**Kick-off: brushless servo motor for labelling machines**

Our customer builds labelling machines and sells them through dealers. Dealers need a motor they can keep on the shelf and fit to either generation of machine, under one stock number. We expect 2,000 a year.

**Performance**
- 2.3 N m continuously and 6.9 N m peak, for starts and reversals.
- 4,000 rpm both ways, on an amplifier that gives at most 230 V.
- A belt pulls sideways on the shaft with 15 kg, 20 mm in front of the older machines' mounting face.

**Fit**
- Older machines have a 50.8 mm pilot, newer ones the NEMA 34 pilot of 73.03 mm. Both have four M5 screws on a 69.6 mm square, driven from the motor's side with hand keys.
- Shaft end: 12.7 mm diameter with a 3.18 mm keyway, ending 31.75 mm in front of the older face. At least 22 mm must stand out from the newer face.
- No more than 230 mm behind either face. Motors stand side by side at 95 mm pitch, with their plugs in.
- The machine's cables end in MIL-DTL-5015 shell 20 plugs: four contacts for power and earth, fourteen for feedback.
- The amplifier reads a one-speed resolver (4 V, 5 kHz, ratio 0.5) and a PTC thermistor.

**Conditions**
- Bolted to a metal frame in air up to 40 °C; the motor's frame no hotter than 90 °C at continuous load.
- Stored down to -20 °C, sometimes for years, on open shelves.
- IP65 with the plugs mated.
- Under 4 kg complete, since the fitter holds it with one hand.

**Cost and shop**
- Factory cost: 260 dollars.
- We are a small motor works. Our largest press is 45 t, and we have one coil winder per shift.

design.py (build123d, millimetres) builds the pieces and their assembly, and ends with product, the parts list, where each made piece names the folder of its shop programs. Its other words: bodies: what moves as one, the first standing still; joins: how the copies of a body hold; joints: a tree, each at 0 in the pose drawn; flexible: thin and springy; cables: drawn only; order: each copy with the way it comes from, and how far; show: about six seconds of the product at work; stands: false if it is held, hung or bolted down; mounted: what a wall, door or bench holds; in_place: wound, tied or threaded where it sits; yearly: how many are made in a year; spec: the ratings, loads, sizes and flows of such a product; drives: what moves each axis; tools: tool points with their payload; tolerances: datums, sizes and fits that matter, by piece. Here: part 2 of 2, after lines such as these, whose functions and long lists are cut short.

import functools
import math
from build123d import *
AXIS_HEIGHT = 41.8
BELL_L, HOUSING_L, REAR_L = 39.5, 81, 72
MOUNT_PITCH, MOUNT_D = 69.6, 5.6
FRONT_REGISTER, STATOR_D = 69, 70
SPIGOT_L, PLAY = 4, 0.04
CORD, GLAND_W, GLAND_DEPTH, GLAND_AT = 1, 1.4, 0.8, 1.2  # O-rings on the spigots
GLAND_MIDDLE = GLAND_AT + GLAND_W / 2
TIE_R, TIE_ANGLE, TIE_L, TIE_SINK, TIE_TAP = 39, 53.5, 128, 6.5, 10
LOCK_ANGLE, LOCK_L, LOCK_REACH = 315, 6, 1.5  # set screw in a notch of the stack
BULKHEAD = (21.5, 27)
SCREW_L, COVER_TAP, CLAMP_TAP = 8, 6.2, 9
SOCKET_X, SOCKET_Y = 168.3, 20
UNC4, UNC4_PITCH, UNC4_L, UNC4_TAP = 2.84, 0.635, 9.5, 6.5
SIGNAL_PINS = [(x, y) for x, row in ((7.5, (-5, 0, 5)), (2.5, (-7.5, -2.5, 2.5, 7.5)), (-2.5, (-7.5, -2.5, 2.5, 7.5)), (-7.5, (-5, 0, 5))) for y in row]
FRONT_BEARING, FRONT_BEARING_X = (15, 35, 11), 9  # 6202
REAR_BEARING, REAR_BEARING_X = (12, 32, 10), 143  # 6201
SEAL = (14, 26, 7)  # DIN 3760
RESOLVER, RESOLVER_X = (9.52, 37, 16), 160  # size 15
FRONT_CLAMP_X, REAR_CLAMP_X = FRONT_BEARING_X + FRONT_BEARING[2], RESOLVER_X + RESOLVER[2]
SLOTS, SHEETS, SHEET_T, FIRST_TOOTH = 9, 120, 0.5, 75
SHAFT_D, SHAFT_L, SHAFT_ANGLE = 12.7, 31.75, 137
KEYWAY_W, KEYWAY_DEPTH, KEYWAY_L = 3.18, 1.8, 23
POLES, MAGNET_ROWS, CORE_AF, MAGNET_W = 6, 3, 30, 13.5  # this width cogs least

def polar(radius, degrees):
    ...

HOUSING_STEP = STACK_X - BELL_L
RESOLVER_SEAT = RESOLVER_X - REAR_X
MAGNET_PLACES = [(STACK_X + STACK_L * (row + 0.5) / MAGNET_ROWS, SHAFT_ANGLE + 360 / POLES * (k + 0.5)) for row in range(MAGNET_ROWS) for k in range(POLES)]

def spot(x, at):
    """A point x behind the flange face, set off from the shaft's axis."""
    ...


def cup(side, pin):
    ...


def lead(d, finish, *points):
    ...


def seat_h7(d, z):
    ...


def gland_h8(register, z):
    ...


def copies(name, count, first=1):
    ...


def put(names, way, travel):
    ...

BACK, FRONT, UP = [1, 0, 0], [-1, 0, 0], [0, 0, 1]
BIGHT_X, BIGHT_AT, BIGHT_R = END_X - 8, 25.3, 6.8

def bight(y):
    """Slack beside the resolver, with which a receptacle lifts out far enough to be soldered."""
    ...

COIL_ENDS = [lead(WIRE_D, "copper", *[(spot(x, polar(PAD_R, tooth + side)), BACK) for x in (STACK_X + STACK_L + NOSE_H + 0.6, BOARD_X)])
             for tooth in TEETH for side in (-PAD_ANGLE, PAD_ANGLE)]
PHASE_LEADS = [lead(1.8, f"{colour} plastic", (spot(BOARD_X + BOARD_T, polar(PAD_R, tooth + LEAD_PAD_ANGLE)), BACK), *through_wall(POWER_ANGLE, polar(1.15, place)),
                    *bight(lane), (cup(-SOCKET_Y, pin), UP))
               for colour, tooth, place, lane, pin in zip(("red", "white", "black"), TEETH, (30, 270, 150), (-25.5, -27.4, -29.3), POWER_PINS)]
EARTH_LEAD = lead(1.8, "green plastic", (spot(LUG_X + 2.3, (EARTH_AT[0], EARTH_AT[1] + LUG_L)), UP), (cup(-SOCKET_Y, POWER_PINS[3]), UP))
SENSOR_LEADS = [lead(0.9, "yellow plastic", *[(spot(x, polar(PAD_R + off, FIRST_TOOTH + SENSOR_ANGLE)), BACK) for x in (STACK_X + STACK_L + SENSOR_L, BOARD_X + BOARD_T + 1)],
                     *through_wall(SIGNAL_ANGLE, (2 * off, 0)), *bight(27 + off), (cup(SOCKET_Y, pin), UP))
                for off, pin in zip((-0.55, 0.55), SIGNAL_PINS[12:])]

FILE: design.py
RESOLVER_LEADS = [lead(0.8, f"{colour} plastic", (spot(REAR_CLAMP_X, polar(13, angle)), BACK), (spot(BIGHT_X + BIGHT_R, (SOCKET_Y + pin[1], 10)), UP),
                       *bight(SOCKET_Y + pin[1])[2:], (cup(SOCKET_Y, pin), UP))
                  for colour, angle, pin in zip(("red", "black", "yellow", "blue", "white", "orange"), range(-15, -50, -6), sorted(SIGNAL_PINS[:6], key=lambda pin: pin[1]))]

LAMINATIONS, LINERS, COILS = copies("Stator lamination", SHEETS), copies("Slot liner", SLOTS), copies("Stator coil", SLOTS)
MAGNETS = [f"{pole} magnet-{k + 1}" for k in range(POLES * MAGNET_ROWS // 2) for pole in ("North", "South")]
RINGS = copies("Balance ring", 2)
PAINT = "#8b8d94 paint"
BUTTON_SCREW = f"ISO7380 M4x{SCREW_L}"
RESOLVER_NAME = "frameless brushless resolver size 15, one speed, 4 V 5 kHz, ratio 0.5"

product = {
    "name": "Whedco MTR-3S33-G brushless servo motor with front plate",
    "yearly": 2000,
    "pieces": {
        "Front bell": {"folder": "front_bell", "material": "aluminium A356", "finish": PAINT},
        "Stator housing": {"folder": "stator_housing", "material": "aluminium 6063-T6", "finish": PAINT},
        "Rear housing": {"folder": "rear_housing", "material": "aluminium A356", "finish": PAINT},
        "Rear cover": {"folder": "rear_cover", "material": "aluminium A380", "finish": PAINT},
        "Front plate": {"folder": "front_plate", "material": "mild steel S235", "finish": "zinc steel"},
        "Cover gasket": {"folder": "cover_gasket", "material": "foam", "finish": "black rubber"},  # closed-cell silicone sponge
        "Receptacle gasket": {"folder": "receptacle_gasket", "material": "rubber NBR", "finish": "#66686d rubber"},
        "Clamp ring": {"folder": "clamp_ring", "material": "structural steel S355", "finish": "zinc steel"},
        # The strip is sold with an insulating bonding varnish on both faces
        "Stator lamination": {"folder": "stator_lamination", "material": "electrical steel M400-50A", "finish": "steel"},
        "Slot liner": {"folder": "slot_liner", "material": "PET", "finish": "#efe9d2 plastic"},  # polyester and aramid laminate, class F
        "End insulator": {"folder": "end_insulator", "material": "PPS-GF40", "finish": "#e6dfc8 plastic"},
        "Connection board": {"folder": "connection_board", "material": "FR4", "finish": "green plastic"},  # the grade with a Tg of 170 C, 70 um of copper a side
        "Shaft": {"folder": "shaft", "material": "steel C45", "finish": "steel"},
        "Rotor core": {"folder": "rotor_core", "material": "free-cutting steel 11SMnPb30", "finish": "steel"},
        "Balance ring": {"folder": "balance_ring", "material": "aluminium 6061-T6", "finish": "aluminium"},
        "Rotor sleeve": {"folder": "rotor_sleeve", "material": "stainless steel 316", "finish": "stainless steel"},
        # The wire is bought, and the maker winds it onto the teeth
        "Stator coil": {"bought": "enamelled copper winding wire 0.63, class H, 66 turns, 3 A 8 W", "material": "copper", "finish": "copper", "grams": 29},
        **{f"{pole} magnet": {"bought": f"NdFeB N42SH loaf magnet 19.8 x 13.5 x 3.6, {pole.lower()} on the crown", "material": "steel", "finish": "nickel", "grams": 6.4}
           for pole in ("North", "South")},
        "Thermistor": {"bought": "PTC thermistor 155 C in its sleeve, DIN 44081", "material": "PBT-GF30", "finish": "blue plastic", "grams": 1},
        "Rotor key": {"bought": "parallel key DIN 6885 A 5x5x25", "material": "steel C45", "finish": "steel", "grams": 4.7},
        "Front bearing inner ring": {"bought": "BEARING 6202"},
        "Front bearing outer ring": {"bought": "BEARING 6202"},
        "Rear bearing inner ring": {"bought": "BEARING 6201"},
        "Rear bearing outer ring": {"bought": "BEARING 6201"},
        "Circlip": {"bought": "circlip DIN 471 15x1", "material": "spring steel", "finish": "blackened steel", "grams": 0.7, "flexible": True},
        "Wave spring": {"bought": "wave spring washer for a 32 bore, 3.1 free, 60 N at 2", "material": "spring steel", "finish": "blackened steel", "grams": 0.7, "flexible": True},
        "Shaft seal": {"bought": "radial shaft seal DIN 3760 A 14x26x7 FKM", "material": "rubber FKM", "finish": "black rubber", "grams": 5},
        "Front O-ring": {"bought": f"ORING {FRONT_REGISTER - 2 * CORD}x{CORD}"},
        "Rear O-ring": {"bought": f"ORING {STATOR_D - 2 * CORD}x{CORD}"},
        "Grommet": {"bought": "silicone sleeve grommet for a 6 hole, 4.4 bore", "material": "silicone", "finish": "black rubber", "grams": 0.2},
        "Resolver stator": {"bought": RESOLVER_NAME, "material": "steel", "finish": "stainless steel", "grams": 55},
        "Resolver rotor": {"bought": RESOLVER_NAME, "material": "steel", "finish": "copper", "grams": 22},
        "Resolver washer": {"bought": "ISO7089 M8"},
        "Lock nut": {"bought": "ISO7040 M8"},
        "Tie rod, thread lock": {"bought": f"ROD M4x{TIE_L}"},
        "Tie nut": {"bought": "ISO10511 M4"},
        "Clamp screw, thread lock": {"bought": BUTTON_SCREW},
        "Stator screw, thread lock": {"bought": f"ISO4026 M4x{LOCK_L}", "finish": PAINT},  # keys the stack without pressing on it; its thread lock also seals it
        "Earth screw": {"bought": BUTTON_SCREW},
        "Earth lock washer": {"bought": "toothed lock washer DIN 6797 A 4.3", "material": "spring steel", "finish": "zinc steel", "grams": 0.1},
        "Cover screw, thread lock": {"bought": BUTTON_SCREW, "finish": PAINT},
        "Receptacle screw, thread lock": {"bought": "fillister head screw #4-40 x 3/8, cross recess", "material": "steel", "finish": PAINT, "grams": 0.7,
                                          "threads": [{"male": True, "d": UNC4, "pitch": UNC4_PITCH, "from": [0, 0, 0], "to": [0, 0, -UNC4_L]}]},
        "Earth lug": {"bought": "crimp ring terminal M4, 1 mm2", "material": "copper", "finish": "tin", "grams": 0.8},
        "Power receptacle": {"bought": "connector MS3102R20-4P, 4 contacts 23 A 900 V", "material": "aluminium", "finish": "#8d908f paint", "grams": 36},
        "Feedback receptacle": {"bought": "connector MS3102R20-27P, 14 contacts 13 A 500 V", "material": "aluminium", "finish": "#8d908f paint", "grams": 38},
        "Dust cap": {"bought": "dust cap Caplugs EC-20", "material": "LDPE", "finish": "#e0453f plastic", "grams": 3},
        "Label": {"bought": "self-adhesive label 38 x 13", "material": "PET", "finish": "#f6f1e4 plastic", "grams": 0.1},
        "Cable tie": {"bought": "nylon cable tie 2.5 wide, cut short", "material": "PA6", "finish": "#ece9da plastic", "grams": 0.3, "flexible": True},
    },
    "bodies": {
        "frame": ["Front bell-1"],
        "rotor": ["Shaft-1", "Rotor key-1", "Rotor core-1", *MAGNETS, *RINGS, "Rotor sleeve-1", "Front bearing inner ring-1", "Rear bearing inner ring-1",
                  "Circlip-1", "Resolver rotor-1", "Resolver washer-1", "Lock nut-1"],
    },
    "joins": [
        *[[sheet, "Stator housing-1", "press"] for sheet in LAMINATIONS],  # the housing is shrunk on at 170 C
        *[[a, b, "glue"] for a, b in zip(LAMINATIONS, LAMINATIONS[1:])],  # baked bonding varnish
        *[[coil, "End insulator-2", "tie"] for coil in COILS],  # wound over the tooth and both insulators
        # Impregnating varnish bonds the whole wound stator
        ["End insulator-1", LAMINATIONS[0], "glue"], ["End insulator-2", LAMINATIONS[-1], "glue"],
        *[[liner, coil, "glue"] for liner, coil in zip(LINERS, COILS)],
        ["Thermistor-1", COILS[-1], "glue"],
        ["Connection board-1", "End insulator-2", "glue"],  # it also sits on three tabs and is soldered to the 18 coil ends
        ["Rotor core-1", "Shaft-1", "press"],  # shrunk on over its key at 280 C
        *[[part, "Shaft-1", "press"] for part in (*RINGS, "Front bearing inner ring-1", "Rear bearing inner ring-1")],
        # Heat-cured epoxy, good for 180 C; it keeps the aluminium rings fast when they are warm
        *[[magnet, "Rotor core-1", "glue"] for magnet in MAGNETS],
        *[[part, "Rotor sleeve-1", "glue"] for part in (*MAGNETS, *RINGS)],
        ["Circlip-1", "Shaft-1", "snap"],
        ["Shaft seal-1", "Front bell-1", "press"],  # its back on the shoulder, its greased lip and spring toward the outside
        ["Dust cap-1", "Power receptacle-1", "press"], ["Dust cap-2", "Feedback receptacle-1", "press"],
        ["Label-1", "Rear housing-1", "glue"],
        *[[tie, part, "tie"] for tie in copies("Cable tie", 2) for part in ("Front bell-1", "Front plate-1")],
    ],
    "joints": [{"name": "shaft", "type": "hinge", "on": "frame", "moves": "rotor", "at": [FRONT_CLAMP_X, 0, AXIS_HEIGHT], "axis": [1, 0, 0]}],
    # Direct drive: 0.77 N m an ampere when warm, 3 A lasting, 9.7 A peak; 47 V a 1000 rpm, so that 4000 rpm at rated torque take 205 V
    "drives": [{"joint": "shaft", "by": ["Stator housing-1", "Rotor sleeve-1"], "rated": 2.3, "peak": 6.9, "speed": 24000, "brake": False}],
    "tools": [{"on": "Shaft-1", "at": [-SHAFT_L + KEYWAY_L / 2, 0, AXIS_HEIGHT], "payload_kg": 15}],  # the side load on the shaft's end
    # Rails, all from the amplifier in its cabinet, which also holds the fuses and the stop circuit:
    #   U, V, W: 325 V link, 3 A lasting, 9.7 A peak; power receptacle A, B, C - 18 AWG leads - connection board - coils - star point
    #   earth: power receptacle D - green lead - lug and toothed washer on the rear housing - bare joint faces, tie rods and screws
    #   resolver: 4 V 5 kHz, 50 mA on R1-R2, sine on S1-S3, cosine on S2-S4; six leads to the feedback receptacle
    #   thermistor: 2.5 V, 1 mA; two leads to the feedback receptacle
    "cables": [*PHASE_LEADS, EARTH_LEAD, *RESOLVER_LEADS, *SENSOR_LEADS, *COIL_ENDS],
    # The winding is varnished before the housing goes on; the resolver is zeroed before it is clamped, and the leads are soldered before the receptacles go in
    "order": [
        {"put": ["Front bell-1"]},
        put(["Front bearing outer ring-1", "Front bearing inner ring-1"], BACK, 40),
        put("Clamp ring-1", BACK, 30),
        put(copies("Clamp screw, thread lock", 3), BACK, 35),
        put("Front O-ring-1", BACK, 10),
        {"group": "rotor", "steps": [
            {"put": ["Shaft-1"]},
            put(RINGS[0], BACK, 155),
            put("Rotor key-1", [0, *polar(1, SHAFT_ANGLE)], 20),
            put("Rotor core-1", BACK, 150),
            put(RINGS[1], BACK, 80),
            *[put(name, [0, *polar(1, angle)], 15) for name, (_, angle) in zip(MAGNETS, MAGNET_PLACES)],
            put("Rotor sleeve-1", BACK, 155)]},
        put("@rotor", BACK, 80),
        put("Circlip-1", FRONT, 45),
        put("Shaft seal-1", FRONT, 40),
        {"group": "stator", "steps": [
            {"put": LAMINATIONS[:1]},
            *[put(sheet, BACK, 10) for sheet in LAMINATIONS[1:]],
            put(LINERS, BACK, 80),
            put("End insulator-1", FRONT, 15),
            put("End insulator-2", BACK, 15),
            {"put": COILS, "in_place": "wound"},
            put("Thermistor-1", BACK, 25),
            put("Connection board-1", BACK, 15),
            put("Stator housing-1", FRONT, 100),
            put("Stator screw, thread lock-1", [0, *polar(1, LOCK_ANGLE)], 20)]},
        put("@stator", BACK, 165),
        put(["Rear bearing outer ring-1", "Rear bearing inner ring-1"], BACK, 50),
        {"group": "rear end", "steps": [
            {"put": ["Rear housing-1"]},
            put(copies("Grommet", 2), FRONT, 40),
            put("Wave spring-1", FRONT, 45),
            put("Rear O-ring-1", FRONT, 10),
            put(copies("Tie rod, thread lock", 4), FRONT, 20)]},
        put("@rear end", BACK, 195),
        put(copies("Tie nut", 4), FRONT, 45),
        put(["Resolver stator-1", "Resolver rotor-1"], BACK, 40),
        put("Resolver washer-1", BACK, 25),
        put("Lock nut-1", BACK, 25),
        put("Clamp ring-2", BACK, 25),
        put(copies("Clamp screw, thread lock", 3, 4), BACK, 30),
        put(copies("Receptacle gasket", 2), UP, 10),
        put(["Power receptacle-1", "Feedback receptacle-1"], UP, 20),
        put(copies("Receptacle screw, thread lock", 8), UP, 35),
        put("Earth lock washer-1", BACK, 30),
        put("Earth lug-1", BACK, 30),
        put("Earth screw-1", BACK, 35),
        put("Cover gasket-1", BACK, 10),
        put("Rear cover-1", BACK, 15),
        put(copies("Cover screw, thread lock", 4), BACK, 20),
        put(copies("Dust cap", 2), UP, 20),
        put("Label-1", UP, 40),
        put("Front plate-1", FRONT, 40),
        {"put": copies("Cable tie", 2), "in_place": "threaded"},
    ],
    "show": [{"move": {"shaft": 90}, "seconds": 0.8}, {"move": {"shaft": 180}, "seconds": 0.8}, {"move": {"shaft": -90}, "seconds": 1.2},
             {"move": {"shaft": 1080}, "seconds": 3.2, "steady": True}],
    "tolerances": {
        "Front bell": {"general": "ISO 2768-mK", "datums": [[0, TIE_R, BELL_L], [(FRONT_REGISTER - PLAY) / 2, 0, BELL_L + GLAND_AT / 2]],
                       "features": [seat_h7(FRONT_BEARING[1], FRONT_BEARING_X + 5), seat_h7(SEAL[1], 1), gland_h8(FRONT_REGISTER, BELL_L + GLAND_MIDDLE)]},
        "Stator housing": {"general": "ISO 2768-mK", "features": [seat_h7(STATOR_D, HOUSING_L / 2), seat_h7(FRONT_REGISTER, HOUSING_STEP / 2)]},
        "Rear housing": {"general": "ISO 2768-mK", "datums": [[0, TIE_R, 0], [(STATOR_D - PLAY) / 2, 0, -GLAND_AT / 2]],
                         "features": [seat_h7(REAR_BEARING[1], BULKHEAD[0] + 5), seat_h7(RESOLVER[1], RESOLVER_SEAT + 5), gland_h8(STATOR_D, -GLAND_MIDDLE)]},
    },
    "stands": False,  # in use four bolts through plate and flange hold it, and the ties and caps are off
    "mounted": ["Front bell-1"],
    # Volts are the most that the amplifier gives, not a mains supply; watts are at the shaft
    # Ambient is the air round the board, and celsius the frame from cold store to rated load
    "spec": {"grams": 3900, "volts": 230, "watts": 960, "ip": 65, "rpm": 4000, "ambient": 100, "celsius": [-20, 90],
             "mates": [["Front plate-1", f"holes {MOUNT_PITCH}"], ["Front bell-1", f"holes {MOUNT_PITCH}"]],
             "loads": [{"joint": "shaft", "newton_metres": 6.9}]},
}
